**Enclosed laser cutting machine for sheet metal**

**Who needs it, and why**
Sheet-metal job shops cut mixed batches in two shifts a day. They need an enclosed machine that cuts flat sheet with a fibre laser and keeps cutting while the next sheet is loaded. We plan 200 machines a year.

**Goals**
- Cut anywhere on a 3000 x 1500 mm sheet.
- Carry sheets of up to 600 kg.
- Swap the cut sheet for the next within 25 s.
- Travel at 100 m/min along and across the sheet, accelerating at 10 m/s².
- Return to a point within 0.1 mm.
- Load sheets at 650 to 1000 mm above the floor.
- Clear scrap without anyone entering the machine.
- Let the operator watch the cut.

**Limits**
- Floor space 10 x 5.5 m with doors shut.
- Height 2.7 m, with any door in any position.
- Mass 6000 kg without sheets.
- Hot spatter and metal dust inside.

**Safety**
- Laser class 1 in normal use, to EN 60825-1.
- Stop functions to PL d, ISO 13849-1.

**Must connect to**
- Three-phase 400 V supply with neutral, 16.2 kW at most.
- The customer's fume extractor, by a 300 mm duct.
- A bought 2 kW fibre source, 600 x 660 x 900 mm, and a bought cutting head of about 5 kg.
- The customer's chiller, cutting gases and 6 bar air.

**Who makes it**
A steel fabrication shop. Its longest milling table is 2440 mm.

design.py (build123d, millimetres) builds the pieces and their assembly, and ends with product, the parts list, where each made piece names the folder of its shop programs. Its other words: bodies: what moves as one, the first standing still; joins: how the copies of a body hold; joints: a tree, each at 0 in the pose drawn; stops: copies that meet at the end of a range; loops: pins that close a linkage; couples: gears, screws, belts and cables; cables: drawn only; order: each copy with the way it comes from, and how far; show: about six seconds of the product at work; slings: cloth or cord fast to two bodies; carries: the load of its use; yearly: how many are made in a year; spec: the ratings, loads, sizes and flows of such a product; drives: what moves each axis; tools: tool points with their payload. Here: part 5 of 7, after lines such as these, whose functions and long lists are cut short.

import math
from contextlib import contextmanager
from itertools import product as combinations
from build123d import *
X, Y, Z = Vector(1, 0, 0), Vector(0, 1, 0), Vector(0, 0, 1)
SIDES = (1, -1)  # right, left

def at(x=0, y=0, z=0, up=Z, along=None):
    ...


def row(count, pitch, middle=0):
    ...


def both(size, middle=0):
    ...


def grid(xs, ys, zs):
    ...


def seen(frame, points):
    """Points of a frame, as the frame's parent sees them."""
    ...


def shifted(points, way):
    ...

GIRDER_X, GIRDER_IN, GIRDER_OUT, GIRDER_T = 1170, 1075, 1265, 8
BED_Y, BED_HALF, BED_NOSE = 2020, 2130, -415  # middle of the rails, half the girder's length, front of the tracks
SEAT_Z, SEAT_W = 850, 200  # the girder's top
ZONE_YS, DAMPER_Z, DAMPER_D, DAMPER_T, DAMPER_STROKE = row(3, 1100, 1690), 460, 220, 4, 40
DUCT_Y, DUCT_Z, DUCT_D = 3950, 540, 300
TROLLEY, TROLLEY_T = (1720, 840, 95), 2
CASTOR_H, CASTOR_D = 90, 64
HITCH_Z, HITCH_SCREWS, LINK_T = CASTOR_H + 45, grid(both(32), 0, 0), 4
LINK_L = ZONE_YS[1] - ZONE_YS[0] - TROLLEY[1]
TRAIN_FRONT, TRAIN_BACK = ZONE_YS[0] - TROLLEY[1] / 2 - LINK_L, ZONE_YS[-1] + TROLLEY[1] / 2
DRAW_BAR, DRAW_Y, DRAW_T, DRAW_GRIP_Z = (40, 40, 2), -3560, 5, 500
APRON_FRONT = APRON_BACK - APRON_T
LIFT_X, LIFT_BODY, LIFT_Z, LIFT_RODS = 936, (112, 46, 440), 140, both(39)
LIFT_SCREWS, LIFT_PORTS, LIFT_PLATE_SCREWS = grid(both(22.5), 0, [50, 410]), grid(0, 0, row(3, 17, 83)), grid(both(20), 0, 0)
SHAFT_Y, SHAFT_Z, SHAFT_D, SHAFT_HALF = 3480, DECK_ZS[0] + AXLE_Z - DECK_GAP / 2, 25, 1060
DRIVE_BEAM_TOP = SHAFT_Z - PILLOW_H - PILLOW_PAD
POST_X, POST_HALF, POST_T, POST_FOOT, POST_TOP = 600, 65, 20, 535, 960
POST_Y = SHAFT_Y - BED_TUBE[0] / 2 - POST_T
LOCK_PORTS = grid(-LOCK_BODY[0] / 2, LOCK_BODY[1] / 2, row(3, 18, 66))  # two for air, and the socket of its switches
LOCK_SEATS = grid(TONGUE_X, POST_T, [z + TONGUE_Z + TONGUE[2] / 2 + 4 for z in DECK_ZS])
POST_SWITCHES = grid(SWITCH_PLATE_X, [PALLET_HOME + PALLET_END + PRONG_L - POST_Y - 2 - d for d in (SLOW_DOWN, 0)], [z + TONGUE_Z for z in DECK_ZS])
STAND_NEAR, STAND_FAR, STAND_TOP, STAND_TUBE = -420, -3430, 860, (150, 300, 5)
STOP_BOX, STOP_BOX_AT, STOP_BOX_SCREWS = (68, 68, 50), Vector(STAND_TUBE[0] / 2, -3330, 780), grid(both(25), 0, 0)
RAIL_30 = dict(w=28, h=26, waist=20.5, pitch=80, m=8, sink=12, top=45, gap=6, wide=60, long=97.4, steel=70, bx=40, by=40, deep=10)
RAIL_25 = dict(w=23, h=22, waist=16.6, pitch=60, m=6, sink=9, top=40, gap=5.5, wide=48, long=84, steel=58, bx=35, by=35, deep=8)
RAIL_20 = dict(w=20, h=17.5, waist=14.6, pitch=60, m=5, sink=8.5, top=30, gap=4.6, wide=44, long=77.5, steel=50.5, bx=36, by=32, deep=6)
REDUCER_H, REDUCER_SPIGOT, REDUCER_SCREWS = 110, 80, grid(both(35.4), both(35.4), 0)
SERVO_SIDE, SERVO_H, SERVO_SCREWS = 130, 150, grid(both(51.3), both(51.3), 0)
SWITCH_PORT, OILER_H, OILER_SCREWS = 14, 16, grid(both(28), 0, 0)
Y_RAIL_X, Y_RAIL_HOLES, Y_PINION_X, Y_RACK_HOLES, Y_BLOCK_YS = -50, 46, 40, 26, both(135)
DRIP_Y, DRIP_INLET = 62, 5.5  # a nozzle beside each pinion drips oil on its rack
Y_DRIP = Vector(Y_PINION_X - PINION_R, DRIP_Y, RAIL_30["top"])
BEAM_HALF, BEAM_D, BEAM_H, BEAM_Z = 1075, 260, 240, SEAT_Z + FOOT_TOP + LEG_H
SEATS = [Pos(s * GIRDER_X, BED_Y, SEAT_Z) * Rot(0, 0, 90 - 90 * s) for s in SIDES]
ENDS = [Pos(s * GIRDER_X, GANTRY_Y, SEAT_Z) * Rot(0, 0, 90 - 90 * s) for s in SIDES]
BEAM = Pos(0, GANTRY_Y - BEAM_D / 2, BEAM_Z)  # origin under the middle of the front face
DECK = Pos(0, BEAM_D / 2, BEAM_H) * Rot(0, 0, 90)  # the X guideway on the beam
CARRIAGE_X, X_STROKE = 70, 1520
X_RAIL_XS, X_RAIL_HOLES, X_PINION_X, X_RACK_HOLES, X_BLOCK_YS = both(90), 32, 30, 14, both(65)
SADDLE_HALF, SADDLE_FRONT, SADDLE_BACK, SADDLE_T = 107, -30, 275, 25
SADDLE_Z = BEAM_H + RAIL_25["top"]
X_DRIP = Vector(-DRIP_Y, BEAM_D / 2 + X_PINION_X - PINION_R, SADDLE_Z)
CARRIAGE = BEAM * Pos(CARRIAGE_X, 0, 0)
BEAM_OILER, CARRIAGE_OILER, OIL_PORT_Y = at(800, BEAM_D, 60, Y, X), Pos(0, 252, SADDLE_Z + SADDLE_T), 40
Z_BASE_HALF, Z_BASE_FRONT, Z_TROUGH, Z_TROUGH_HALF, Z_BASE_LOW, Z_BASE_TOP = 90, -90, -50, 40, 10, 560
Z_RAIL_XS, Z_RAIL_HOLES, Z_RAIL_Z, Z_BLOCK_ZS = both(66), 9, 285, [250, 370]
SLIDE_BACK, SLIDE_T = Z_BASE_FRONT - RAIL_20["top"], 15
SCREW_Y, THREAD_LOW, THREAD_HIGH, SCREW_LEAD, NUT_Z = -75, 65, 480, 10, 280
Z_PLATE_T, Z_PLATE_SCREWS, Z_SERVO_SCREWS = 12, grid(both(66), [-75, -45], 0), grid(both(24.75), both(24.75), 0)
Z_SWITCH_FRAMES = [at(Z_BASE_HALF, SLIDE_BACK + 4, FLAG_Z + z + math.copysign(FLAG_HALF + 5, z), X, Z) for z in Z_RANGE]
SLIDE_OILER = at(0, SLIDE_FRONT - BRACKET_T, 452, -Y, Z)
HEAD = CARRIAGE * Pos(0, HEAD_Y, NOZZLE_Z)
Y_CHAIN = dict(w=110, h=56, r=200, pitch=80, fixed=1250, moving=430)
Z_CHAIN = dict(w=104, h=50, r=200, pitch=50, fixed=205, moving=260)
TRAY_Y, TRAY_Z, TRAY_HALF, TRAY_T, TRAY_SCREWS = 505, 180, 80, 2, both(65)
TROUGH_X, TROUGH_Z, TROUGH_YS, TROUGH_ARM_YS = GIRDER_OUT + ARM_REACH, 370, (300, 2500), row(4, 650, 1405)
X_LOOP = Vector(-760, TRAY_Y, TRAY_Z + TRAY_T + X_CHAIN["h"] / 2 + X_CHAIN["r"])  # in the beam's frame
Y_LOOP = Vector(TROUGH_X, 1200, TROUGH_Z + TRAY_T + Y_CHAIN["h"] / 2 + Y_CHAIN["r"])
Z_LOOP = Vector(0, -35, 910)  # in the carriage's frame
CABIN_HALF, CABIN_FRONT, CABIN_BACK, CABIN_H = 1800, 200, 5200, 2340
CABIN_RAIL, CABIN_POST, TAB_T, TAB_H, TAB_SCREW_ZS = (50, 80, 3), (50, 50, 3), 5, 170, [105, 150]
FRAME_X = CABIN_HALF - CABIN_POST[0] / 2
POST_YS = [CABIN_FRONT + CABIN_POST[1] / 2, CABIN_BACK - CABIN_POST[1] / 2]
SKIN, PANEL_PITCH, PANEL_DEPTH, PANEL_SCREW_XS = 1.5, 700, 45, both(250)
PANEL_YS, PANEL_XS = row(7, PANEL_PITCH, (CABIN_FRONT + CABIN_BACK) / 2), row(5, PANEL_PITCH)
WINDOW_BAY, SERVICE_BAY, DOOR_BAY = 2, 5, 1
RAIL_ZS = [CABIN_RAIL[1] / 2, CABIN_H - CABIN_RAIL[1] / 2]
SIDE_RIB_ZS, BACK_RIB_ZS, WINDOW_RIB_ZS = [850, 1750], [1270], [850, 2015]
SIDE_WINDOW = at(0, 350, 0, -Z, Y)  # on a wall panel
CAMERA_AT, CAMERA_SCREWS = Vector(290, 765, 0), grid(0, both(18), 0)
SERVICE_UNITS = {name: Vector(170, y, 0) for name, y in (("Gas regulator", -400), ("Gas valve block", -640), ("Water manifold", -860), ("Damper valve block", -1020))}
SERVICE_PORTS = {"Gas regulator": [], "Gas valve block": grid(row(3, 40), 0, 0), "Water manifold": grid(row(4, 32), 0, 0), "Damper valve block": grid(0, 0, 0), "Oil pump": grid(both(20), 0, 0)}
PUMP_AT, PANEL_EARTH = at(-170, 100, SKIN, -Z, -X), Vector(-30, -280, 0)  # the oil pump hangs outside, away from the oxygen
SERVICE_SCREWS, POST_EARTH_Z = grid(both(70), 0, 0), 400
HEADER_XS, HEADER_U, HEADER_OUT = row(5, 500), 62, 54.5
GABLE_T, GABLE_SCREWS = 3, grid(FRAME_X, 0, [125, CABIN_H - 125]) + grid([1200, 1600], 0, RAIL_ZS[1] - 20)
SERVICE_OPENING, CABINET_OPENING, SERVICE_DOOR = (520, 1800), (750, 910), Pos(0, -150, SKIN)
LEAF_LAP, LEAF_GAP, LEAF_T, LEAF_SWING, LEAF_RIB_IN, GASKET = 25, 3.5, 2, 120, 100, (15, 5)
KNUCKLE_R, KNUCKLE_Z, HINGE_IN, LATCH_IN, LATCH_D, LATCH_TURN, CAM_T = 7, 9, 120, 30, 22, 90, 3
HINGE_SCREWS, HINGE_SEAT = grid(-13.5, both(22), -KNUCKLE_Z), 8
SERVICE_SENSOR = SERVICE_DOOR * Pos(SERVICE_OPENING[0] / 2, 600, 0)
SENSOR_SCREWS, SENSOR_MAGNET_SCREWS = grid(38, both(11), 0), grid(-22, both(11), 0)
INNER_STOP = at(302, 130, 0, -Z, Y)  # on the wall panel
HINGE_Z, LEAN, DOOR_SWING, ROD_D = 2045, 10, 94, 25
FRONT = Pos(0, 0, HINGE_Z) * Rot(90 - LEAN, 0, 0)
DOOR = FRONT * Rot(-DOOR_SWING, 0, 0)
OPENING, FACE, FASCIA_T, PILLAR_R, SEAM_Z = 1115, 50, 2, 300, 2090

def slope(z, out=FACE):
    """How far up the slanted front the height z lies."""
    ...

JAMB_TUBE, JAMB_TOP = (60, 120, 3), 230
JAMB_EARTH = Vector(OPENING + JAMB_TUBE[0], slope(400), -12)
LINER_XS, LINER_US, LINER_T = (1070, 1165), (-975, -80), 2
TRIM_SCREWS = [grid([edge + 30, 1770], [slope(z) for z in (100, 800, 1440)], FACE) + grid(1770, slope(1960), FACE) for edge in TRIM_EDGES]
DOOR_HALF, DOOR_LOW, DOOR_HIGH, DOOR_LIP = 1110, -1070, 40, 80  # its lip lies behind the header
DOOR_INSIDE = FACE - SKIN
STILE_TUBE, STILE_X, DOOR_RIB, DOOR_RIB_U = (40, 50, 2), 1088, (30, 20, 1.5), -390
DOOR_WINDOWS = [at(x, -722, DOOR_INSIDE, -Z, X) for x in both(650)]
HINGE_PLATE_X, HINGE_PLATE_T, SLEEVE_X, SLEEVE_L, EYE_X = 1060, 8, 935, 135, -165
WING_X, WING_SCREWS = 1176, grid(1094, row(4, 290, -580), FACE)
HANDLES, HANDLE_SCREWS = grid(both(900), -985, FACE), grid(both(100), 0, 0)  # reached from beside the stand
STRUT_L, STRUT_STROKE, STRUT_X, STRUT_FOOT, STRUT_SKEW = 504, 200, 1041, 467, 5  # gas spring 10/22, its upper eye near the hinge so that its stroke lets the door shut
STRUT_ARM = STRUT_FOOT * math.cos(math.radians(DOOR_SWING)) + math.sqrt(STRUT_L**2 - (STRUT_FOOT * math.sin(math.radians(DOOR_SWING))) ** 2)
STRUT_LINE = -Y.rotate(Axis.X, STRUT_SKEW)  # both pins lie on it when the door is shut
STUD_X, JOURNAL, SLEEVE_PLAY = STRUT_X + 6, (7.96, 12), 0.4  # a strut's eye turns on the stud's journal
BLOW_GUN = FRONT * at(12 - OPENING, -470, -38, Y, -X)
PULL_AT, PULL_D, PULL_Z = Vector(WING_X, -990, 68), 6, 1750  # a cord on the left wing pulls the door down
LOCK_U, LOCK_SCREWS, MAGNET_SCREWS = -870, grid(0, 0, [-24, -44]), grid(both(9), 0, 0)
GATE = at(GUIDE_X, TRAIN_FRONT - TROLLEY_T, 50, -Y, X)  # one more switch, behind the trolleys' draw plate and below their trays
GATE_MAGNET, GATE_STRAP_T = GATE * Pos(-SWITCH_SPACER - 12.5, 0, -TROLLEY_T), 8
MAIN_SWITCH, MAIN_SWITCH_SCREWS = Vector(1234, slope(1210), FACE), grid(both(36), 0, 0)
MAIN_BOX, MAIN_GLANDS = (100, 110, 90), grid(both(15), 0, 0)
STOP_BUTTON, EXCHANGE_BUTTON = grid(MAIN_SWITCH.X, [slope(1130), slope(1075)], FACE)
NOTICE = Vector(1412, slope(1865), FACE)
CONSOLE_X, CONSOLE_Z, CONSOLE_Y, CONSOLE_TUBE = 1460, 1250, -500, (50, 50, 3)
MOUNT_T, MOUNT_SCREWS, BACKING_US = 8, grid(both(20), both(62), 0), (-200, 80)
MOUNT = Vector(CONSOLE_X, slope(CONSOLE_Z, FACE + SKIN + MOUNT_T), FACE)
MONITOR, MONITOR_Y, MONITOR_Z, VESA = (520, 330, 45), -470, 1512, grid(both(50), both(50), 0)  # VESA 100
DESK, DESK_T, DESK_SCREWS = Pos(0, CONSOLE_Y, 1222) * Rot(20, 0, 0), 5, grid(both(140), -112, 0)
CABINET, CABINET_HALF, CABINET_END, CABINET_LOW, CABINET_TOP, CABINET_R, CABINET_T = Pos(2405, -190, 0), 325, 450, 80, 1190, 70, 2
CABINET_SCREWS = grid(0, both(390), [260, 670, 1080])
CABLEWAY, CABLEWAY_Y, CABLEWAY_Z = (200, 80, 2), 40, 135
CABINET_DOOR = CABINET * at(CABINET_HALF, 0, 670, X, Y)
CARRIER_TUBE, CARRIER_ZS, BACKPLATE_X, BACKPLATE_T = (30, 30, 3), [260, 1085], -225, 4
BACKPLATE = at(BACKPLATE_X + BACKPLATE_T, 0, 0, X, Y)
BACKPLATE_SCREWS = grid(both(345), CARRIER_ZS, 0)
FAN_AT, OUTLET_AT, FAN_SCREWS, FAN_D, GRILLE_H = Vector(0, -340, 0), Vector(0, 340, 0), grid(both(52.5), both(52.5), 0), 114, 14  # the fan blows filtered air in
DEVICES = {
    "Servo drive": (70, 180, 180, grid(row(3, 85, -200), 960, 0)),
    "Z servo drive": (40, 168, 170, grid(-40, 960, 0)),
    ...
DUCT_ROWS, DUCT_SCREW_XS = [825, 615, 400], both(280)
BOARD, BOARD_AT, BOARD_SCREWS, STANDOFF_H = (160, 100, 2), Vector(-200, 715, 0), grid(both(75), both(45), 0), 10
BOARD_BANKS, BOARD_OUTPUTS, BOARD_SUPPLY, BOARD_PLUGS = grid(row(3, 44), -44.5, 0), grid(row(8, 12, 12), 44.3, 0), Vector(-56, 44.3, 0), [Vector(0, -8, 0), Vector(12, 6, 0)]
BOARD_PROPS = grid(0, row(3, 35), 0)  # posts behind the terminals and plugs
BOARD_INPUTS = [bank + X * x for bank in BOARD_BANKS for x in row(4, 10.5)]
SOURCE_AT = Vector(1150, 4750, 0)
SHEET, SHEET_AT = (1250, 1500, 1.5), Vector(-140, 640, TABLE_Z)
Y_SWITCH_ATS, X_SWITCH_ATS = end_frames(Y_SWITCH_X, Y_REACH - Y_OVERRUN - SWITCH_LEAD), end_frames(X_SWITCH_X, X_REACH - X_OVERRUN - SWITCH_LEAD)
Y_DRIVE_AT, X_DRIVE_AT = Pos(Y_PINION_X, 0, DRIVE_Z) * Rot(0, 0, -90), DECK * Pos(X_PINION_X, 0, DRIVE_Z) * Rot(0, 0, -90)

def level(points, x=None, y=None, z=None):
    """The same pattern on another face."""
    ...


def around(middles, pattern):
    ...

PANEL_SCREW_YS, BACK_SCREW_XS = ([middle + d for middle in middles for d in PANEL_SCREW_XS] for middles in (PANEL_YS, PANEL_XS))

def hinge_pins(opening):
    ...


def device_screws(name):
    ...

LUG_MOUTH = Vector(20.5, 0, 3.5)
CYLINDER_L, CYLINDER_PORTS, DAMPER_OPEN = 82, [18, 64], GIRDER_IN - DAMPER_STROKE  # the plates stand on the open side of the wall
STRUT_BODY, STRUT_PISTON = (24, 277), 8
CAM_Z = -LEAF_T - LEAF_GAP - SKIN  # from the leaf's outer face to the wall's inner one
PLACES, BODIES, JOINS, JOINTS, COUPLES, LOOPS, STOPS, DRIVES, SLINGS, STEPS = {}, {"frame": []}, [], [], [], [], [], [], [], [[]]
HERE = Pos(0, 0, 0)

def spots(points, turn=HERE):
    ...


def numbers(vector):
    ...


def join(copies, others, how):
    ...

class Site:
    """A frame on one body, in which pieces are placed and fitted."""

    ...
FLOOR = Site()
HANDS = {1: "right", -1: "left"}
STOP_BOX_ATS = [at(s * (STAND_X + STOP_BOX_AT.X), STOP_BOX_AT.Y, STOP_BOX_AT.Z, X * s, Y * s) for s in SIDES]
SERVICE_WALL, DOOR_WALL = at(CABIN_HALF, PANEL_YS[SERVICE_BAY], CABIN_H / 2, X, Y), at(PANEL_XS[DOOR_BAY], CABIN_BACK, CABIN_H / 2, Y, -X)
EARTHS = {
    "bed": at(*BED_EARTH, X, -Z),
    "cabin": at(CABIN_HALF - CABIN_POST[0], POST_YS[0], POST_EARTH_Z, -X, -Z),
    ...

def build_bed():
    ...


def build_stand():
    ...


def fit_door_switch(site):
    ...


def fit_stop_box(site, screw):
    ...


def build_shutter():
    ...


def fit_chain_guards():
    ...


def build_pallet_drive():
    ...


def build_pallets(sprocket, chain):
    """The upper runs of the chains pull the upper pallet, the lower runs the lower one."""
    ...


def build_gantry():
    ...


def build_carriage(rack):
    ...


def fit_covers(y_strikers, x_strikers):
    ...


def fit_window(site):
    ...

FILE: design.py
def hang_leaf(site, name, opening, wall, equip):
    """A ribbed leaf with its gasket and what equip fits to it, two hinges and a quarter-turn latch."""
    door, pins = site.on(name.lower()), hinge_pins(opening)
    face = Pos(opening[0] / 2 - LATCH_IN, 0, LEAF_GAP + LEAF_T)
    lock, latch = door * face, site.on(f"{door.body} latch") * face
    site.rivet_nuts(5, around(pins, HINGE_SCREWS), -Z, wall)
    with site.aside(door.body, [-X * 20, Z * 100]):
        plate = door.fit(name, HERE, Z)
        door.fit(f"{name} rib", spots(grid(both(opening[0] / 2 - LEAF_RIB_IN), 0, 0)), -Z * 30, weld=plate)
        for pin in spots(pins):
            foot_copy, flap = site.step(site.place("Hinge foot", pin) + door.place("Hinge flap", pin), Z * 30)
            join(flap, plate, "weld")
        gasket = door.fit(f"{name} gasket", HERE, -Z * 30, glue=plate)
        parts = lock.step(lock.place("Latch housing") + latch.place("Latch knob"), Z * 30)
        lock.fit("Latch nut", Pos(0, 0, -LEAF_T), -Z * 20)
        latch.fit("Latch cam", HERE, -Z * 20)
        latch.screw("Thread lock screw M6x10", grid(0, 0, CAM_Z - CAM_T), Z)
        equip(door)
    site.screw("Cap screw M5x20", shifted(around(pins, HINGE_SCREWS), Z * HINGE_SEAT), -Z, 30)
    latch.joint(latch.body, "hinge", door.body, Z, range=[0, LATCH_TURN], holds_by=parts)
    door.joint(door.body, "hinge", "frame", -Y, pins[0], range=[0, LEAF_SWING], after={latch.body: LATCH_TURN})
    STOPS.extend([{"joint": door.body, "at": 0, "between": gasket + wall}, {"joint": door.body, "at": LEAF_SWING, "between": [flap, foot_copy]}])


def fit_service_door(site, wall):
    def fit_magnet(door):
        sensor.on(door.body).fit("Service magnet", HERE, -Z * 30)
        sensor.on(door.body).screw("Thread lock screw M4x10", level(SENSOR_MAGNET_SCREWS, z=LEAF_GAP + LEAF_T), -Z)

    sensor = site * SERVICE_SENSOR
    hang_leaf(site * SERVICE_DOOR, "Service door", SERVICE_OPENING, wall, fit_magnet)
    sensor.fit("Service switch", HERE, -Z * 30)
    sensor.screw("Thread lock screw M4x10", SENSOR_SCREWS, -Z)
    fit_stop_box(site * INNER_STOP, "Cap screw M5x14")
    (site * INNER_STOP).nut("Nut M5", level(STOP_BOX_SCREWS, z=-SKIN), -Z)


def fit_panel(site, name, span, laps, rib_zs=()):
    """laps: the sides on which its strips lap what stands there already."""
    ribs = grid(0, [z - CABIN_H / 2 for z in (WINDOW_RIB_ZS if name == "Window panel" else rib_zs)], 0)
    with site.aside(f"panel {sum(len(PLACES.get(f'{kind} panel', [])) for kind in ('Wall', 'Roof', 'Window', 'Service', 'Door')) + 1}", Z * 250):
        tray = site.fit(name, HERE, Z)
        site.fit("Roof lap" if name == "Roof panel" else "Wall lap", spots(grid([e * PANEL_PITCH / 2 for e in laps], 0, SKIN)), Z * 20, weld=tray)
        if name == "Window panel":
            site.fit("Window rib", spots(ribs), -Z * 60, weld=tray)
            fit_window(site * SIDE_WINDOW)
            site.fit("Camera", Pos(CAMERA_AT), -Z * 30)
            site.screw("Button screw M5x8", shifted(CAMERA_SCREWS, CAMERA_AT + Z * SKIN), -Z)
        elif name == "Service panel":
            for unit, frame in [(unit, Pos(place)) for unit, place in SERVICE_UNITS.items()] + [("Oil pump", PUMP_AT)]:
                (site * frame).fit(unit, HERE, -Z * 40)
                (site * frame).screw("Button screw M5x12", level(SERVICE_SCREWS, z=SKIN), -Z)
            Site(EARTHS["service panel"]).earth_stud(SKIN)
        elif name == "Door panel":
            fit_service_door(site, tray)
        else:
            rib = site.fit(name.replace("panel", "rib"), HERE, -Z * 50, weld=tray)
            for turn in (0, 180) * bool(ribs):
                site.fit("Wall cross rib", spots(ribs, Rot(0, 0, turn)), -Z * 60, weld=tray + rib)
    site.screw("Button screw M5x12", grid(PANEL_SCREW_XS, both(span / 2), SKIN), -Z)


def build_cabin():
    for s in SIDES:
        with FLOOR.aside(f"{HANDS[s]} cabin frame", X * (s * 300)):
            sill = FLOOR.fit("Cabin sill", Pos(s * FRAME_X, 0, RAIL_ZS[0]) * Rot(0, 90 - 90 * s, 0), Z)
            posts = FLOOR.fit("Cabin post", spots(grid(s * FRAME_X, POST_YS, (1 - s) * CABIN_H / 2), Rot(0, 90 - 90 * s, 0)), Z * 50, weld=sill)
            eave = FLOOR.fit(f"{HANDS[s].capitalize()} cabin eave", Pos(s * FRAME_X, 0, RAIL_ZS[1]), Z * 50, weld=posts)
            for z, rail in zip(RAIL_ZS, (sill, eave)):
                FLOOR.rivet_nuts(5, grid(s * CABIN_HALF, PANEL_SCREW_YS, z), -X * s, rail)
            FLOOR.rivet_nuts(5, grid(s * FRAME_X, PANEL_SCREW_YS, CABIN_H), -Z, eave)
            high = [CABIN_H - z for z in TAB_SCREW_ZS]
            for y, post, zs in zip(POST_YS, posts, (high + [POST_EARTH_Z] * (s > 0), high + TAB_SCREW_ZS)):
                FLOOR.rivet_nuts(6, grid(s * (CABIN_HALF - CABIN_POST[0]), y, zs), X * s, post)
    Site(EARTHS["cabin"]).earth("Button screw M6x16")
    inside = CABIN_HALF - CABIN_POST[0] - TAB_T
    for name, y, upper in (("Back rail", POST_YS[1], 0), ("Back rail", POST_YS[1], 1), ("Front rail", POST_YS[0], 1)):
        end = Site(Pos(0, y, upper * CABIN_H) * Rot(180 * upper, 0, 0))
        with FLOOR.aside(f"{name.lower()} {upper + 1}", Y * (60 if y > BED_Y else -60)):
            rail = FLOOR.fit(name, Pos(0, y, RAIL_ZS[upper]), Z)
            for s in SIDES:
                end.fit("Rail tab", Pos(s * (inside + TAB_T / 2), 0, 0), X * (s * 20), weld=rail)
            if name == "Back rail":
                FLOOR.rivet_nuts(5, grid(BACK_SCREW_XS, CABIN_BACK, RAIL_ZS[upper]), -Y, rail)
            else:
                FLOOR.rivet_nuts(5, grid(HEADER_XS, y, CABIN_H), -Z, rail)
        for s in SIDES:
            end.screw("Button screw M6x16", grid(s * inside, 0, TAB_SCREW_ZS), X * s)


def close_cabin():
    def laps(place, places, earlier):
        return [earlier] + [-earlier] * (place == places[-1])

    span = RAIL_ZS[1] - RAIL_ZS[0]
    for s in SIDES:
        for k, y in enumerate(PANEL_YS):
            name = "Window panel" if k == WINDOW_BAY else "Service panel" if (s, k) == (1, SERVICE_BAY) else "Wall panel"
            fit_panel(Site(at(s * CABIN_HALF, y, CABIN_H / 2, X * s, Y * s)), name, span, laps(y, PANEL_YS, -s), SIDE_RIB_ZS)
    FLOOR.fit("Duct collar", at(CABIN_HALF + SKIN, DUCT_Y, DUCT_Z, X), X * 70, glue="Service panel-1")
    for k, x in enumerate(PANEL_XS):
        fit_panel(Site(at(x, CABIN_BACK, CABIN_H / 2, Y, -X)), "Door panel" if k == DOOR_BAY else "Wall panel", span, laps(x, PANEL_XS, 1), BACK_RIB_ZS)
    for y in PANEL_YS:
        fit_panel(Site(at(0, y, CABIN_H, Z, Y)), "Roof panel", 2 * FRAME_X, laps(y, PANEL_YS, -1))


def build_pillars():
    front, parts = Site(FRONT), {}
    for s, screws in zip(SIDES, TRIM_SCREWS):
        hand, flip = HANDS[s].capitalize(), lambda points: [Vector(s * p.X, p.Y, p.Z) for p in points]
        with FLOOR.aside(f"{HANDS[s]} pillar", [-Y * 5, X * (s * 800)]):
            skin = FLOOR.fit(f"{hand} pillar skin", HERE, Z)
            gable = FLOOR.fit("Pillar gable", Pos(0, CABIN_FRONT - GABLE_T / 2, 0) * Rot(0, 0, 90 - 90 * s), Y * 30, weld=skin)
            jamb = front.fit(f"{hand} jamb", HERE, X * (-s * 80))
            plate = front.fit(f"{hand} fascia", HERE, Z * 30, weld=skin + jamb)
            cap = front.fit("Fascia cap", Pos(0, 0, (1 - s) * (FACE - FASCIA_T / 2)) * Rot(0, 90 - 90 * s, 0), Z.rotate(Axis.X, LEAN) * 30, weld=skin + jamb)
            front.fit("Fascia lap", Pos(0, slope(SEAM_Z), FACE - FASCIA_T - SKIN / 2) * Rot(0, 90 - 90 * s, 0), -Z * 60, weld=plate + cap)
            front.fit("Jamb liner", Pos(0, 0, FACE - FASCIA_T - JAMB_TUBE[1] - LINER_T / 2) * Rot(0, 90 - 90 * s, 0), -Z * 30, weld=jamb)
            front.fit("Jamb stud", at(*(X * (s * (OPENING + JAMB_TUBE[0])) + STRUT_LINE * STRUT_FOOT), up=-X * s), -X * (s * 70), weld=jamb)
            FLOOR.rivet_nuts(6, flip(level(GABLE_SCREWS, y=CABIN_FRONT)), -Y, gable)
            front.rivet_nuts(4, flip(screws), -Z, plate)
            if s > 0:
                us = [MOUNT.Y + u + math.copysign(STILE_TUBE[0] / 2, u) for u in BACKING_US]
                braces = front.fit("Console brace", spots(grid(0, us, FACE - FASCIA_T - STILE_TUBE[1] / 2)), -Z * 80, weld=plate + jamb + skin)
                front.rivet_nuts(6, [JAMB_EARTH], -X, jamb)
                Site(EARTHS["pillar"]).earth("Button screw M6x16")
                behind = front * Pos(MOUNT - Z * (FASCIA_T + MOUNT_T))
                behind.fit("Cable bush", HERE, -Z * 30, press=behind.fit("Arm backing", HERE, -Z * 60, weld=plate + braces))
                front.fit("Main switch", Pos(MAIN_SWITCH), Z * 80)
                front.fit("Main switch box", Pos(MAIN_SWITCH - Z * FASCIA_T), -Z * 450)
                front.screw("Button screw M4x16", shifted(MAIN_SWITCH_SCREWS, MAIN_SWITCH + Z * 6), -Z)
            front.fit(f"{hand} trim", HERE, Z * 30)
            front.screw("Button screw M4x10", flip(level(screws, z=FACE + SKIN)), -Z)
        FLOOR.screw("Cap screw M6x16", flip(level(GABLE_SCREWS, y=CABIN_FRONT + CABIN_POST[2])), -Y, CABIN_POST[1])
        lock = front * Pos(s * OPENING, LOCK_U, 0) * Rot(0, 0, 90 - 90 * s)
        lock.rivet_nuts(4, LOCK_SCREWS, X, jamb)
        fit_door_switch(lock)
        parts[s] = plate, jamb
    with FLOOR.aside("header", Z * 100):
        FLOOR.fit("Header lap", spots(grid(both(OPENING), 0, 0)), Z * 30, weld=FLOOR.fit("Header", HERE, Z))
    FLOOR.screw("Button screw M5x12", grid(HEADER_XS, POST_YS[0], CABIN_H + SKIN), -Z)
    return parts


def hang_door(pillars):
    front, door = Site(FRONT), Site(DOOR, "door")
    with door.aside("door", -Y * 400):
        skin = door.fit("Door skin", HERE, Z)
        stiles = []
        for s in SIDES:
            with door.aside(f"{HANDS[s]} stile", -Z * 30):
                stiles += door.fit(f"{HANDS[s].capitalize()} door stile", HERE, Z, weld=skin)
                door.rivet_nuts(4, [Vector(s * p.X, p.Y, DOOR_INSIDE) for p in WING_SCREWS], -Z, stiles[-1])
                door.rivet_nuts(4, shifted(MAGNET_SCREWS, Vector(s * STILE_X, LOCK_U, DOOR_INSIDE - STILE_TUBE[1])), Z, stiles[-1])
        door.fit("Door rail", Pos(0, DOOR_LOW + STILE_TUBE[0] / 2, DOOR_INSIDE - STILE_TUBE[1] / 2), -Z * 60, weld=skin + stiles)
        rib_n = DOOR_INSIDE - DOOR_RIB[1] / 2
        ribs = door.fit("Door cross rib", spots(grid(0, [DOOR_RIB_U, DOOR_HIGH - DOOR_RIB[0] / 2], rib_n)), -Z * 60, weld=skin)
        for name in ("Door upper rib", "Door lower rib"):
            door.fit(name, Pos(0, 0, rib_n), -Z * 30, weld=skin + ribs[:1])
        door.fit("Hinge eye", Pos(EYE_X, 0, 0), -Z * 30, weld=ribs[1])
        for s, stile in zip(SIDES, stiles):
            plate = door.fit("Hinge plate", Pos(s * (HINGE_PLATE_X + HINGE_PLATE_T / 2), 0, 0), -Z * 60, weld=skin + [stile])
            door.fit("Door cheek", Pos(s * (DOOR_HALF - 1), 0, 0), X * (s * 30), weld=skin + [stile])
            door.fit("Hinge sleeve", at(s * SLEEVE_X, 0, 0, X * s), -X * (s * 150), weld=plate)
            door.fit("Door stud", at(*(X * (s * HINGE_PLATE_X) + STRUT_LINE * STRUT_ARM), up=-X * s), -X * (s * 30), weld=plate)
            door.fit(f"{HANDS[s].capitalize()} door wing", HERE, Z * 30)
            door.screw("Button screw M4x12", [Vector(s * p.X, p.Y, FACE + SKIN) for p in WING_SCREWS], -Z)
            magnet = door * Pos(s * STILE_X, LOCK_U, DOOR_INSIDE - STILE_TUBE[1])
            magnet.fit("Door magnet", HERE, -Z * 20)
            magnet.screw("Button screw M4x16", level(MAGNET_SCREWS, z=-8), Z)
        for frame in DOOR_WINDOWS:
            fit_window(door * frame)
        door.fit("Door handle", spots(HANDLES), Z * 30)
        door.screw("Button screw M8x16", level(around(HANDLES, HANDLE_SCREWS), z=DOOR_INSIDE), Z)
        collars = grid(both(SLEEVE_X - 8.3), 0, 0)
        door.on("frame").fit("Rod collar", spots(collars), -Z * 50)
        front.fit("Hinge rod", HERE, X * 2250)
        door.on("frame").screw("Thread lock set screw M8x8", level(collars, z=-ROD_D / 2 - 8), Z)
    # The gas springs hold the door open by their force, and stand at dead centre when it is shut
    door.joint("door", "hinge", "frame", X, range=[0, DOOR_SWING], holds_by=["Strut rod-1", "Strut tube-1"])
    for s in SIDES:
        front.screw("Cap screw M10x25", grid(s * (OPENING + JAMB_TUBE[2]), 0, 0), -X * s)
        upper, lower = [seen(frame, [X * (s * STRUT_X) + STRUT_LINE * reach])[0] for frame, reach in ((DOOR, STRUT_ARM), (FRONT, STRUT_FOOT))]
        barrel = Site(at(*upper, up=lower - upper, along=X), f"{HANDS[s]} strut")
        rod = barrel.on(f"{HANDS[s]} strut rod")
        pair = barrel.place("Strut tube") + rod.place("Strut rod")
        barrel.step(pair + (rod.place("Locking tube") if s < 0 else []), -X * (s * 30))
        for site, pin in ((FLOOR.on("door"), upper), (FLOOR, lower)):
            tip = Vector(s * (STUD_X - JOURNAL[1]), pin.Y, pin.Z)
            site.nut("Pin washer", [tip], -X * s)
            site.screw("Thread lock screw M4x10", [tip - X * s], X * s)
        barrel.joint(barrel.body, "hinge", "door", X)
        rod.joint(rod.body, "slide", barrel.body, Z, (0, 0, STRUT_BODY[1]), range=[-STRUT_STROKE, 0])
        LOOPS.append({"between": [rod.body, "frame"], "at": numbers(lower), "axis": [1, 0, 0]})
    STOPS.extend([{"joint": "door", "at": 0, "between": pair}, {"joint": "door", "at": DOOR_SWING, "between": ["Right door wing-1", pillars[1][0][0]]}])
    FLOOR.fit("Blow gun", BLOW_GUN, [X * 50, Y * 250], magnet=pillars[-1][1])


def build_console(fascia_copy):
    front, column = Site(FRONT), Site(Pos(CONSOLE_X, 0, 0))
    front.fit("Notice plate", Pos(NOTICE), Z * 20, glue=fascia_copy)
    for name, place in (("Stop", STOP_BUTTON), ("Exchange", EXCHANGE_BUTTON)):
        front.fit(f"{name} button", Pos(place), Z * 30)
        front.fit(f"{name} contacts", Pos(place - Z * FASCIA_T), -Z * 130)
    with front.aside("console arm", Z * 100):
        flange = front.fit("Arm flange", Pos(MOUNT + Z * SKIN), Z)
        arm = column.fit("Console arm", HERE, -Y * 30, weld=flange)
        post = column.fit("Console post", Pos(0, MONITOR_Y + CONSOLE_TUBE[0] / 2, 0), Z * 30, weld=arm)
        screen = column * at(0, MONITOR_Y, MONITOR_Z, -Y, X)
        screen.fit("Monitor plate", HERE, Z * 30, weld=post)
        tray = column.fit("Keyboard tray", HERE, -Y * 30, weld=arm)
    front.screw("Button screw M8x20", shifted(MOUNT_SCREWS, MOUNT + Z * (SKIN + MOUNT_T)), -Z)
    screen.step(screen.place("Monitor", Pos(0, 0, 3)) + screen.place("Monitor screen", Pos(0, 0, 3)), Z * 60)
    screen.screw("Button screw M4x12", VESA, Z)
    (column * DESK).fit("Keyboard", Pos(0, 0, DESK_T), Z * 40)
    (column * DESK).screw("Button screw M4x16", DESK_SCREWS, Z)
    column.fit("Pendant", at(-165, CONSOLE_Y - DESK_T, 1290, -Y, X), -Y * 30, magnet=tray)


def fit_vents(door):
    inside, outside = door * Pos(0, 0, LEAF_GAP), door * Pos(0, 0, LEAF_GAP + LEAF_T)
    inside.fit("Cabinet fan", Pos(FAN_AT), -Z * 30)
    for vent in (FAN_AT, OUTLET_AT):
        outside.step(outside.place("Filter grille", Pos(vent)) + outside.place("Filter mat", Pos(vent)), Z * 30)
        outside.screw("Cap screw M4x25", shifted(FAN_SCREWS, vent + Z * GRILLE_H), -Z)
    inside.nut("Nut M4", shifted(FAN_SCREWS, OUTLET_AT), -Z)
    Site(EARTHS["cabinet door"], door.body).earth_stud(LEAF_T)


def build_cabinet():
    box = Site(CABINET)
    plate = box * BACKPLATE
    with box.aside("cabinet", X * 400):
        shell = box.fit("Cabinet shell", HERE, Z)
        wall = box.fit("Cabinet wall", Pos(-CABINET_HALF, 0, 0), -X * 30, weld=shell)
        base = box.fit("Cabinet floor", Pos(0, 0, CABINET_LOW), -Z * 30, weld=shell + wall)
        box.fit("Cabinet skid", spots(grid(both(CABINET_HALF - 50), 0, RAIL_ZS[0])), -Z * 30, weld=base)
        carriers = box.fit("Cabinet carrier", spots(grid(BACKPLATE_X - CARRIER_TUBE[0] / 2, 0, CARRIER_ZS)), X * 600, weld=shell)
        frame = box.fit("Cabinet frame", Pos(CABINET_HALF - SKIN, 0, 0), X * 30, weld=shell + base)
        way = FLOOR.fit("Cableway", Pos(CABIN_HALF - 10, CABLEWAY_Y, CABLEWAY_Z), -X * 30, weld=wall)
        box.rivet_nuts(4, level(CABINET_SCREWS, x=-CABINET_HALF), X, wall)
        for z, carrier in zip(CARRIER_ZS, carriers):
            box.rivet_nuts(5, [Vector(BACKPLATE_X, p.X, z) for p in BACKPLATE_SCREWS if p.Y == z], -X, carrier)
        FLOOR.fit("Cableway bush", at(CABIN_HALF - 10, CABLEWAY_Y, CABLEWAY_Z, X, Y), -X * 15, press=way)
        FLOOR.fit("Cable entry plate", at(CABINET.position.X - CABINET_HALF + CABINET_T, CABLEWAY_Y, CABLEWAY_Z, -X, -Y), X * 15, press=way + wall)
        Site(EARTHS["cabinet"]).earth_stud(3)
        box.fit("Cabinet panel", Pos(-CABINET_HALF - SKIN, 0, 0), -X * 30)
        box.screw("Button screw M4x10", level(CABINET_SCREWS, x=-CABINET_HALF - SKIN), X)
        with box.aside("backplate", X * 600):
            plate.fit("Backplate", HERE, Z)
            for name, (*_, places) in DEVICES.items():
                plate.fit(name, spots(places), Z * 30)
            plate.fit("Wire duct", spots(grid(0, DUCT_ROWS, 0)), Z * 30)
            plate.screw("Button screw M4x6", level([p for name in DEVICES for p in device_screws(name)] + grid(DUCT_SCREW_XS, DUCT_ROWS, 0), z=2), -Z)
            plate.fit("Standoff", spots(shifted(BOARD_SCREWS, BOARD_AT)), Z * 10)
            board = plate * Pos(BOARD_AT + Z * STANDOFF_H)
            with board.aside("board", Z * 30):
                board.fit("Board post", spots(BOARD_PROPS), -Z * 20, glue=board.fit("Terminal board", HERE, Z))
            plate.screw("Cap screw M3x6", shifted(BOARD_SCREWS, BOARD_AT + Z * (STANDOFF_H + BOARD[2])), -Z)
        plate.screw("Button screw M5x16", BACKPLATE_SCREWS, -Z)
        box.fit("Mains gland", at(100, CABINET_END, 160, Y), Y * 20)
        box.fit("Gland nut", at(100, CABINET_END - CABINET_T, 160, -Y), -Y * 20)
        hang_leaf(Site(CABINET_DOOR), "Cabinet door", CABINET_OPENING, frame, fit_vents)


def fit_castors(site, points, piece):
    for p in points:
        wheel = site.on(f"castor {len(PLACES.get('Castor', [])) + 1}") * at(p.X, p.Y, CASTOR_D / 2, X)
        fork = site.step(site.place("Castor", Pos(p)) + wheel.place("Castor wheel"), -Z * 30)[0]
        join(fork, piece, "weld")
        wheel.joint(wheel.body, "hinge", site.body, Z)


def build_trolleys():
    """Linked in a train, they are drawn out under the stand by a bar that ends at its far end."""
    train, half = FLOOR.on("trolleys"), TROLLEY[1] / 2
    with train.aside("trolleys", Y * (STAND_FAR - TRAIN_BACK - 100)):
        for y in ZONE_YS[::-1]:
            with train.aside(f"trolley {ZONE_YS.index(y) + 1}", -Y * 100):
                tray = train.fit("Scrap trolley", Pos(0, y, CASTOR_H), Z)
                fit_castors(train, grid(both(TROLLEY[0] / 2 - 100), both(half - 70, y), CASTOR_H), tray)
            train.fit("Trolley link", Pos(0, y - half - LINK_L / 2, HITCH_Z), Z * 100)
        with train.aside("draw bar", -Y * 100):
            bar = train.fit("Draw bar", Pos(0, 0, HITCH_Z), Z)
            train.fit("Draw plate", HERE, Y * 50, weld=bar)
            fit_castors(train, grid(0, DRAW_Y - 55, CASTOR_H), train.fit("Draw handle", HERE, -Y * 50, weld=bar))
            magnet = train * GATE_MAGNET
            magnet.fit("Door magnet", HERE, -Z * 20)
            magnet.screw("Button screw M4x16", level(MAGNET_SCREWS, z=-8), Z)
            magnet.nut("Nut M4", level(MAGNET_SCREWS, z=TROLLEY_T), Z)
        for y, e in combinations(ZONE_YS, SIDES):
            end = level(HITCH_SCREWS, y=y - half - LINK_L / 2 + e * LINK_L / 2, z=HITCH_Z)
            train.screw("Thread lock screw M8x16", shifted(end, Y * (e * TROLLEY_T)), -Y * e, 200)
            train.nut("Nut M8", shifted(end, -Y * (e * LINK_T)), -Y * e)
    train.joint("trolleys", "slide", "frame", -Y, (0, ZONE_YS[1], HITCH_Z), range=[0, TRAIN_BACK - STAND_FAR], comes_out=True, lifts_off=True)
    STOPS.append({"joint": "trolleys", "at": 0, "between": ["Scrap trolley-1", "Trolley stop-1"]})


build_bed()
build_shutter()
build_stand()
build_pallets(*build_pallet_drive())
fit_chain_guards()
build_trolleys()
X_RACK, Y_STRIKERS = build_gantry()
fit_covers(Y_STRIKERS, build_carriage(X_RACK))
FLOOR.fit("Laser source", Pos(SOURCE_AT), Y * 800)
build_cabin()
PILLARS = build_pillars()
hang_door(PILLARS)
build_console(PILLARS[1][0])
close_cabin()
build_cabinet()
FLOOR.on("upper pallet").fit("Work sheet", Pos(SHEET_AT), [Z * 2, -Y * 2000], rests=[f"Slat-{k}" for k in (28, 40, 52)])


# ---------------------------------------------------------------- cables and hoses
CABLES, ENTRIES, LANE, BUNDLE_X, LOOSE_X, GROUND = [], [], 11.5, TROUGH_X, 1690, 22
EARTH_WIRE = "#8fbf2a plastic"


def route(body, radius, *points):
    return [(body, Vector(p), radius) for p in points]


def cable(d, corners, finish="black rubber"):
    """Lays a cable along corners (body, point, bend radius)."""
    legs = [b[1] - a[1] for a, b in zip(corners, corners[1:])]
    through = [(*corners[0][:2], legs[0])]
    for (body, p, radius), a, b in zip(corners[1:], legs, legs[1:]):
        cut = min(radius * math.tan(math.radians(a.get_angle(b)) / 2), a.length / 2, b.length / 2)
        through += [(body, p - a.normalized() * cut, a), (body, p + b.normalized() * cut, b)]
    through.append((*corners[-1][:2], legs[-1]))
    ENTRIES.extend((a[1].Y, a[1].Z, d) for a, b in zip(corners, corners[1:]) if a[1].X > CABINET.position.X - CABINET_HALF > b[1].X)
    apart = through[:1] + [b for a, b in zip(through, through[1:]) if (b[1] - a[1]).length > 1]
    CABLES.append({"d": d, "finish": finish, "through": [[body, numbers(p), numbers(way.normalized())] for body, p, way in apart]})


def lane(corners, offset):
    """The same way, side by side with it."""
    ways = [(b[1] - a[1]).normalized() for a, b in zip(corners, corners[1:])]
    beside = []
    for (body, p, radius), a, b in zip(corners, ways[:1] + ways, ways + ways[-1:]):
        inward = offset.dot(b) / (1 + a.dot(b))
        beside.append((body, p + offset - a * inward, radius - offset.dot(b)))
        offset -= (a + b) * inward
    return beside


def terminal(name, copy=0, side=0):
    w, h, d, places = DEVICES[name]
    return seen(CABINET * BACKPLATE, [places[copy] + Vector(side, 14 - h / 2, d - (0 if name.endswith("row") else 8))])[0]


def on_board(point):
    return seen(CABINET * BACKPLATE, [BOARD_AT + point + Z * (STANDOFF_H + BOARD[2])])[0]


def on(frame, body, radius, *points):
    return route(body, radius, *seen(frame, [Vector(p) for p in points]))


def service(unit, aside=0, up=0):
    """A point on the inner face of a unit on the service panel."""
    return Vector(CABIN_HALF - 45, PANEL_YS[SERVICE_BAY] + SERVICE_UNITS[unit].X + aside, CABIN_H / 2 + SERVICE_UNITS[unit].Y + up)


def pump_port(number):
    return seen(SERVICE_WALL * PUMP_AT, [SERVICE_PORTS["Oil pump"][number] + Z * 28])[0]


def air_valve(number, outlet):
    """Three for the dampers, one for the shutter, one for the pallet locks."""
    return service("Damper valve block", row(5, 34)[number] + 16 * outlet - 8)


def down(start, x, z=60):
    """From a unit into the cabin, and down."""
    return start, (x, start.Y, start.Z), (x, start.Y, z)


def drop(start, y, z):
    """From a terminal down to the height of the cableway."""
    x = CABINET.position.X + 40 + 9 * (len(CABLES) % 20)
    knee = [(x, start.Y, z + 130)] * (start.Z > z + 240)  # the lowest terminals leave no room for it
    return route("frame", 55, start, (x, start.Y, start.Z), *knee, (x, y, z))

def lay_oil_lines(way):
    """One unmetered line runs through the distributors of beam, carriage and slide; they feed every block, the racks and the ball nut."""
    _, y, z = way[-5][1]
    for x, inlet in ((808, True), (792, False)):
        side = 1 if inlet else -1
        branch = route("gantry", 30, (x + 130 * side, y, z), (x + 60 * side, y, z + 60))
        branch += on(BEAM, "gantry", 20, (x, 340, 270), (x, 310, 60), (x, BEAM_D + OILER_H, 60))
        last = on(CARRIAGE, "carriage", 30, (0, 300, 560), (0, 252, 380), (0, 252, SADDLE_Z + SADDLE_T + OILER_H))
        cable(4, way[:-4] + branch if inlet else branch[::-1] + way[-4:] + last, "clear")
    middle, gap = BEAM_D / 2, Y_BLOCK_YS[0] - RAIL_30["long"] / 2
    for s, e in combinations(SIDES, SIDES):
        back, low, rail = BEAM_D + 8 + 3 * e, SEAT_Z + 34 - BEAM_Z, s * (GIRDER_X + Y_RAIL_X)
        cable(4, on(BEAM, "gantry", 13, (800 + s * 35, back, 60), (s * (1020 + 3 * e), back, 60), (s * (1020 + 3 * e), back, low), (s * (1020 + 3 * e), middle + 60 * e, low), (rail, middle + 60 * e, low), (rail, middle + gap * e, low)), "clear")
    for s, end in zip(SIDES, ENDS):
        x, y, z = seen(BEAM.inverse() * end, [Y_DRIP - Vector(4.5, 0, DRIP_INLET)])[0]
        back = BEAM_D + 8
        cable(4, on(BEAM, "gantry", 13, (800 + s * 10, back, 52), (800 + s * 10, back, 25), (s * 1005, back, 25), (s * 1005, back, z), (s * 1005, y, z), (x, y, z)), "clear")
    top, low, gap = SADDLE_Z + SADDLE_T, SADDLE_Z - 10, X_BLOCK_YS[0] - RAIL_25["long"] / 2
    for s in SIDES:
        rear, front = (middle + x for x in X_RAIL_XS)
        cable(4, on(CARRIAGE, "carriage", 12, (6 * s, 260, top + 8), (6 * s, 295, top + 8), (6 * s, 295, low), (6 * s, rear, low), (gap * s, rear, low)), "clear")
        over = [(14 * s, 252, top + OILER_H), (14 * s, 252, top + 45), (78 * s, 240, top + 45), (78 * s, 88, top + 80), (2.5 * s, 88, top + 80), (2.5 * s, front, top + 50)]
        cable(4, on(CARRIAGE, "carriage", 12, *over, (2.5 * s, front, low), (gap * s, front, low)), "clear")
    x, y, z = X_DRIP - Vector(0, 4.5, DRIP_INLET)
    over = [(-16, 260, top + 8), (-16, 290, top + 8), (-86, 270, top + 55), (-86, 88, top + 90), (0, 88, top + 90), (0, OIL_PORT_Y + 5, top + 60)]
    cable(4, on(CARRIAGE, "carriage", 12, *over, (0, OIL_PORT_Y + 5, z), (0, 80, z), (x, 98, z), (x, y, z)), "clear")
    (back, front), r, (_, face, z) = both(Z_CHAIN["r"], Z_LOOP.Y), Z_CHAIN["r"], SLIDE_OILER.position
    x, y, crown = 27.5, face - OILER_H / 2, Z_LOOP.Z + r
    feed = on(CARRIAGE, "carriage", 20, (16, 260, top + 8), (16, 305, top + 8), (x, 305, 655), (x, back, 655)) + on(CARRIAGE, "carriage", r, (x, back, crown))
    cable(4, feed + on(CARRIAGE, "slide", r, (x, front, crown)) + on(CARRIAGE, "slide", 14, (x, front, 600), (45, y - 20, z + 45), (45, y, z + 18), (8, y, z + 18)), "clear")
    behind, ends = SLIDE_BACK + 4, [block_z + RAIL_20["long"] / 2 for block_z in Z_BLOCK_ZS]
    for s in SIDES:
        rail, side = s * Z_RAIL_XS[0], s * 41
        cable(4, on(CARRIAGE, "slide", 12, (8 * s, y, z + 6), (rail, y, z + 6), (rail, behind, z - 10), (rail, behind, ends[1])), "clear")
        cable(4, on(CARRIAGE, "slide", 12, (8 * s, y, z - 4), (side, y, z - 4), (side, behind, z - 18), (side, behind, ends[0] + 34), (rail, behind, ends[0] + 26), (rail, behind, ends[0])), "clear")
    nut = Vector(17, SCREW_Y - 17, NUT_Z - 5)
    cable(4, on(CARRIAGE, "slide", 12, (8, y, z - 14), (35.5, y, z - 14), (35.5, behind, z - 26), (35.5, behind, nut.Z), nut), "clear")


def lay_moving_cables():
    tray_y, (_, _, low), r = BEAM.position.Y + TRAY_Y, Y_LOOP - Z * Y_CHAIN["r"], Y_CHAIN["r"]
    x_loop, z_loop = seen(BEAM, [X_LOOP])[0], seen(CARRIAGE, [Z_LOOP])[0]
    tray_z, shelf_z = x_loop.Z - r, x_loop.Z + r
    trunk = route("frame", 150, (2250, CABLEWAY_Y, CABLEWAY_Z - 10), (BUNDLE_X, CABLEWAY_Y, CABLEWAY_Z - 10), (BUNDLE_X, 400, CABLEWAY_Z - 10), (BUNDLE_X, 700, GROUND), (BUNDLE_X, 2800, GROUND), (BUNDLE_X, 2800, low))
    trunk += route("frame", r, (BUNDLE_X, Y_LOOP.Y - r, low)) + route("gantry", r, (BUNDLE_X, Y_LOOP.Y - r, low + 2 * r), (BUNDLE_X, 2050, low + 2 * r), (BUNDLE_X, 2050, tray_z))
    trunk += route("gantry", 120, (BUNDLE_X, tray_y, tray_z)) + route("gantry", r, (x_loop.X - r, tray_y, tray_z)) + route("carriage", r, (x_loop.X - r, tray_y, shelf_z))
    trunk += route("carriage", 80, (CARRIAGE_X + 30, tray_y, shelf_z), (CARRIAGE_X + 30, tray_y - 160, shelf_z))
    lanes = [lane(trunk, Vector(0, y, z)) for y in row(9, LANE) for z in both(10)]

    def from_cabinet(start, count):
        way = lanes.pop()[:count]
        return drop(start, way[0][1].Y, way[0][1].Z) + way[1:]

    def from_rear(*points, number=0):
        way = lanes.pop(number)[6:]
        x, _, z = way[0][1]
        return route("frame", 200, *points, (x, 3600, 60), (x, 3000, z)) + way

    back, front = both(Z_CHAIN["r"], z_loop.Y)
    top = z_loop.Z + Z_CHAIN["r"]
    fibre = from_rear(*[SOURCE_AT + Vector(p) for p in ((300, 0, 800), (560, 0, 800), (560, -300, 60))], number=8)[:-2]  # in the middle lane
    fibre_z = fibre[-1][1].Z
    fibre += route("carriage", 100, (CARRIAGE_X + 50, tray_y, fibre_z), (CARRIAGE_X, back, fibre_z))
    feeds = [
        (8, "yellow plastic", (0, 0, 555), fibre),
        (8, "blue plastic", (-28, 10, 438), from_rear(*down(service("Water manifold", -48), 1600))),
        (8, "red plastic", (-28, 38, 438), from_rear(*down(service("Water manifold", -16), 1580))),
        (10, "white plastic", (28, 10, 438), from_rear(*down(service("Gas regulator", 40), 1520))),
        (8, "black rubber", (28, 38, 436), from_cabinet(terminal("Height controller"), 15)),
    ]
    for (d, finish, (x, y, z), way), across_chain in zip(feeds, (0, -18, -36, 18, 36)):  # fibre, water in and out, gas, head control
        x0 = CARRIAGE_X + across_chain
        if way is not fibre:
            way += route("carriage", 50, (x0, back + 100, shelf_z + 45), (x0, back, shelf_z + 45))
        way += route("carriage", Z_CHAIN["r"], (x0, back, top))
        cable(d, way + route("slide", Z_CHAIN["r"], (x0, front, top), (x0, front, HEAD.position.Z + 690)) + on(HEAD, "slide", 100, (x, y, z + 40), (x, y, z)), finish)
    oil, x, y = pump_port(0), LOOSE_X - 30, DUCT_Y + DUCT_D / 2 + 60  # down by the wall, clear of the gantry's cables
    lay_oil_lines(from_rear(oil, (x, oil.Y, oil.Z), (x, y, oil.Z - 250), (x, y, 60)))
    power, signal = (0, 87, REDUCER_H + 110), (0, 62, REDUCER_H + SERVO_H + 18)
    servo = Pos((CARRIAGE * X_DRIVE_AT).position)
    for d, finish, side, (x, y, z) in ((10, "orange plastic", -15, power), (7, "green plastic", 15, signal)):
        cable(d, from_cabinet(terminal("Servo drive", 2, side), 15) + on(servo, "carriage", 35, (x, y + 55, z), (x, y, z)), finish)
    for d, finish, side, x, z in ((8, "orange plastic", -8, 42, 73), (6, "green plastic", 8, 38, 136)):
        z += Z_BASE_TOP + Z_PLATE_T
        cable(d, from_cabinet(terminal("Z servo drive", 0, side), 15) + on(CARRIAGE, "carriage", 25, (92, 250, 620), (92, 20, 640), (92, SCREW_Y, z), (x, SCREW_Y, z)), finish)
    for k, frame in enumerate(Z_SWITCH_FRAMES):
        x, y, z = seen(frame, [Vector(0, -50, 6)])[0]
        cable(4, from_cabinet(on_board(BOARD_INPUTS[k]), 15) + on(CARRIAGE, "carriage", 14, (x, 250, 590 + 8 * k), (x, y + 28, 590 + 8 * k), (x, y + 28, z), (x, y, z)))
    for k, (s, end) in enumerate(zip(SIDES, ENDS)):
        servo = Pos((end * Y_DRIVE_AT).position)
        switch = seen(BEAM * DECK * X_SWITCH_ATS[k], [Vector(0, -50, 6)])[0]
        tails = [
            (10, "orange plastic", terminal("Servo drive", k, -15), on(servo, "gantry", 30, (0, 250, power[2]), power)),
            (7, "green plastic", terminal("Servo drive", k, 15), on(servo, "gantry", 30, (s * 15, 250, signal[2]), (0, 120, signal[2]), signal)),
            (4, "black rubber", on_board(BOARD_INPUTS[2 + k]), on(servo, "gantry", 20, (-s * 25, 250, 265), (-s * 25, 150, 265), (-s * 100, 120, 296)) + route("gantry", 20, switch + X * (s * 189), switch)),
        ]
        for n, (d, finish, start, tail) in enumerate(tails):
            x, y, z = tail[0][1]
            way = from_cabinet(start, 10) + route("gantry", 60, (BUNDLE_X, 1750, tray_z + 60 + 12 * n))
            if s < 0:  # along the tray, beside the X chain
                way += route("gantry", 60, *[(along_x, tray_y - 67, tray_z + up + 11 * n) for along_x, up in ((1250, 60), (1000, -17), (-950, -17), (-1150, 60))])
            cable(d, way + route("gantry", 30, (x, y, tray_z + 60 + 12 * n)) + tail, finish)


def lay_fixed_cables():
    places = [(y, CABLEWAY_Z + z) for count, z in ((18, 28), (16, 15)) for y in row(count, 10, CABLEWAY_Y)]
    places += [(CABLEWAY_Y + y, CABLEWAY_Z + z) for y in (-84, -66, 66, 84) for z in (-22, 0)]

    def feed(d, start, *points, finish="black rubber"):
        y, z = places.pop()
        cable(d, drop(start, y, z) + route("frame", 5 * d + 20, (LOOSE_X - 30, y, z), *points), finish)

    def along_floor(y):
        x = LOOSE_X - 3 * len(places)
        return (x, 400, GROUND), (x, y, GROUND)

    def overhead(x):
        """Up the front post and along the front rail, clear of the trolleys' way."""
        y = 262 + len(places) % 4 * 6
        return (1730, y, 300), (1730, y, 2275), *[(x, y, 2275)] * (x != 1730)

    def behind(p, reach=130):
        return seen(FRONT, [p - Z * reach, p])

    def behind_apron(x, z, y=-70):
        """Under the girder's front, and above the trolleys' way."""
        return (1450, y, z), (x, y, z)

    for start, gland in zip((terminal("Terminal row", 0, 260), terminal("Breaker row", 0, -70)), MAIN_GLANDS):
        feed(16, start, *behind(MAIN_SWITCH + gland - Z * 70, 200))
    feed(14, terminal("Breaker row", 0, -20), *along_floor(4500), SOURCE_AT + Vector(450, 100, 250), SOURCE_AT + Vector(300, 100, 250))
    feed(10, terminal("Pallet inverter"), *along_floor(SHAFT_Y + 185), (260, SHAFT_Y + 185, GROUND), (260, SHAFT_Y + 185, SHAFT_Z + 63), (120, SHAFT_Y + 185, SHAFT_Z + 63))
    feed(7, terminal("Safety relay", 0, -15), *along_floor(4500), SOURCE_AT + Vector(450, 50, 300), SOURCE_AT + Vector(300, 50, 300))  # both channels of the interlock
    feed(6, terminal("Safety relay"), *behind(STOP_BUTTON - Z * (FASCIA_T + 48)))
    feed(7, terminal("Controller", 0, 45), *along_floor(4500), SOURCE_AT + Vector(450, 0, 350), SOURCE_AT + Vector(300, 0, 350))  # beam on, and its power
    coil = X * 2
    for start, end in ((on_board(BOARD_OUTPUTS[0]), pump_port(1)), (on_board(BOARD_OUTPUTS[3]), service("Gas valve block", 34, 55) + coil), (on_board(BOARD_OUTPUTS[4]), service("Damper valve block", -34, 55) + coil),
                       (on_board(BOARD_INPUTS[10]), service("Water manifold", 0, -22)), (on_board(BOARD_INPUTS[11]), service("Gas valve block", 0, -15)),
                       (terminal("IO module", 0, 28), service("Gas regulator", 0, 80) - X), (terminal("IO module", 0, 18), service("Damper valve block", 68, 55) + coil),
                       (terminal("Safety relay", 0, -18), service("Damper valve block", 34, 55) + coil)):
        y = PANEL_YS[SERVICE_BAY] + 280
        feed(6, start, *along_floor(y), (1620, y, end.Z), (1620, end.Y, end.Z), end)
    for k, name in enumerate(("bed", "cabin", "pillar", "service panel")):
        way = [*along_floor(DUCT_Y + DUCT_D), (1690, DUCT_Y + DUCT_D, 720)] * (name == "service panel")
        feed(6, terminal("Terminal row", 0, -280 + 12 * k), *way, *seen(EARTHS[name], [LUG_MOUTH + Vector(150, 0, 40), LUG_MOUTH + X * 60, LUG_MOUTH]), finish=EARTH_WIRE)
    feed(5, terminal("Safety relay", 0, 10), *behind(EXCHANGE_BUTTON - Z * (FASCIA_T + 48)))
    for s, frame in zip(SIDES, STOP_BOX_ATS):
        x, y, z = seen(frame, grid(0, -STOP_BOX[1] / 2, STOP_BOX[2] / 2))[0]
        out = [(s * 1400, -150, GROUND), (s * 1030, -150, GROUND), (s * 1030, y + 130, GROUND), (x, y + 130, GROUND), (x, y, 300), (x, y, z)]
        feed(5, terminal("Safety relay", 0, 15), *behind_apron(-1400, 232, -55) * (s < 0), *out)
        socket = Vector(s * LIFT_X, APRON_FRONT - 5, LIFT_Z) + LIFT_PORTS[2]
        feed(4, terminal("Safety relay", 0, -10), *behind_apron(socket.X, socket.Z), socket)
    for end, aside in ((seen(DOOR_WALL * SERVICE_SENSOR, grid(30, 0, -22))[0], 45), (seen(DOOR_WALL * INNER_STOP, grid(-STOP_BOX[0] / 2, 0, STOP_BOX[2] / 2))[0], 0)):
        y, low = CABIN_BACK - 90, end - Z * 80 * (not aside)
        feed(5, terminal("Safety relay", 0, -20), *along_floor(y), (end.X - aside, y, GROUND), (end.X - aside, y, low.Z - 100), (end.X, y, low.Z), *[low] * (not aside), end)
    for k, seat in enumerate(around(grid(both(POST_X), POST_Y, 0), LOCK_SEATS)):
        for n, socket in enumerate(shifted(LOCK_PORTS, seat + X * 5)):
            x, y = socket.X - 50 - 8 * n - 24 * (k % 2), SHAFT_Y + 150 + 8 * n
            way = [(x, y, GROUND), (x, y, DRIVE_BEAM_TOP + 25), (x, socket.Y, DRIVE_BEAM_TOP + 25), (x, socket.Y, socket.Z), socket]
            if n == 2:
                feed(4, terminal("IO module", 0, 8 * k - 28), *along_floor(y), *way)
            else:
                cable(6, route("frame", 25, *down(air_valve(4, n), 1700, GROUND), (1450, y, GROUND), *way), "blue plastic")
    for k, p in enumerate(shifted(POST_SWITCHES, Vector(POST_X + 48, POST_Y, 0))):
        x, y = p.X + 50 - 7 * k, SHAFT_Y + 110 + 10 * k
        feed(4, on_board(BOARD_INPUTS[6 + k]), *along_floor(y), (x, y, GROUND), (x, y, p.Z), (x, p.Y, p.Z), p)
    for e, frame, start in zip(SIDES[::-1], Y_SWITCH_ATS, BOARD_INPUTS[4:]):
        p, y = seen(SEATS[0] * frame, [Vector(0, -50, 6)])[0], BED_Y + e * (BED_HALF + 50)
        feed(4, on_board(start), *(along_floor(y) if e > 0 else []), (1320, y, 300), (p.X + 15, y, 300), (p.X + 15, y, p.Z - 60), (p.X, y, p.Z), p)
    for s in SIDES:
        lock = seen(FRONT, [Vector(s * x, LOCK_U - u, n) for x, u, n in ((1300, 150, -150), (OPENING - 27, 150, -150), (OPENING - 27, 140, -34), (OPENING - 27, 18, -34))])
        over = [*overhead(-1730), (-1730, 270, 1000)] if s < 0 else []
        feed(5, terminal("Safety relay", 0, 5 * s), *over, *lock)
        x, y, z = seen(at(s * CABIN_HALF, PANEL_YS[WINDOW_BAY], CABIN_H / 2, X * s, Y * s), [CAMERA_AT + Vector(0, -25, -85)])[0]
        feed(5, terminal("Controller", 0, 20 * s), *overhead(s * 1730), (x, y - 100, 2275), (x, y - 100, z - 80), (x, y, z - 80), (x, y, z))
    post_y = MONITOR_Y + CONSOLE_TUBE[0] / 2
    feed(7, terminal("Controller"), *[(CONSOLE_X, y, z) for y, z in ((0, CONSOLE_Z), (post_y + 60, CONSOLE_Z), (post_y, CONSOLE_Z), (post_y, MONITOR_Z + 110), (MONITOR_Y - 3, MONITOR_Z + 115))])
    keyboard = seen(Pos(CONSOLE_X, 0, 0) * DESK, grid(120, [-37, -22], DESK_T + 10))
    cable(4, route("frame", 14, *keyboard, (CONSOLE_X + 120, CONSOLE_Y - 14, 1290), (CONSOLE_X + 120, CONSOLE_Y - 9, MONITOR_Z - MONITOR[1] / 2)))
    for k, y in enumerate(ZONE_YS):  # air for the dampers
        for n, x in enumerate(GIRDER_OUT + x for x in CYLINDER_PORTS):
            up, valve = 1385 + 15 * n, air_valve(k, n)
            cable(6, route("frame", 30, *down(valve, 1700, GROUND), (up, 4150, GROUND + 8 * k), (up, y, GROUND + 8 * k), (up, y, 580 - 20 * n), (x, y, 580 - 20 * n), (x, y, DAMPER_Z + 24)), "blue plastic")
    for s, n in combinations(SIDES, range(2)):  # air for the shutter
        socket = Vector(s * LIFT_X, APRON_FRONT - 5, LIFT_Z) + LIFT_PORTS[n]
        x, y = 1425 + 8 * n, -70 - 4 * s
        cable(6, route("frame", 30, *down(air_valve(3, n), 1700, GROUND), (x, 4150, GROUND), (x, y, GROUND), (x, y, socket.Z), (socket.X, y, socket.Z), socket), "blue plastic")
    hose, x = seen(BLOW_GUN, [Vector(0, 23, -123), Vector(-42, 5, -210), Vector(-42, -5, -600)]), -(GIRDER_IN + GIRDER_T + OPENING) / 2
    cable(8, route("frame", 60, *hose, (x, -150, 900), (x, -165, GROUND), (-1335, -165, GROUND), (-1320, 4300, GROUND), *down(service("Damper valve block", 0, -20), 1660, GROUND)[::-1]), "grey plastic")
    valve, inlet = service("Gas valve block", -50), service("Gas regulator", -50)
    cable(10, route("frame", 50, valve, valve - X * 100, inlet - X * 100, inlet), "white plastic")
    eye = seen(DOOR, [Vector(-PULL_AT.X, PULL_AT.Y, PULL_AT.Z)])[0]
    x, knot = eye.X - 25, PULL_Z + 130
    cable(PULL_D, route("door", 20, eye + X * 10, (x, eye.Y, eye.Z), (x, eye.Y, knot), (x, eye.Y - 55, PULL_Z), (x, eye.Y + 55, PULL_Z), (x, eye.Y, knot)))
    for y, z, finish in ((16, 480, "blue plastic"), (48, 420, "red plastic")):  # water for the source
        start = service("Water manifold", y)
        cable(19, route("frame", 70, start, (1570 + y, start.Y, start.Z), (1570 + y, SOURCE_AT.Y + 220, z), SOURCE_AT + Vector(300, 220, z)), finish)
    # the trolleys' switch: behind the apron, and round its strap
    feed(5, terminal("Safety relay", 0, 20), *seen(GATE, [Vector(x, 0, z) for x, z in ((584, 3), (134, 3), (54, -112), (-27.5, -112), (-27.5, -54))]))
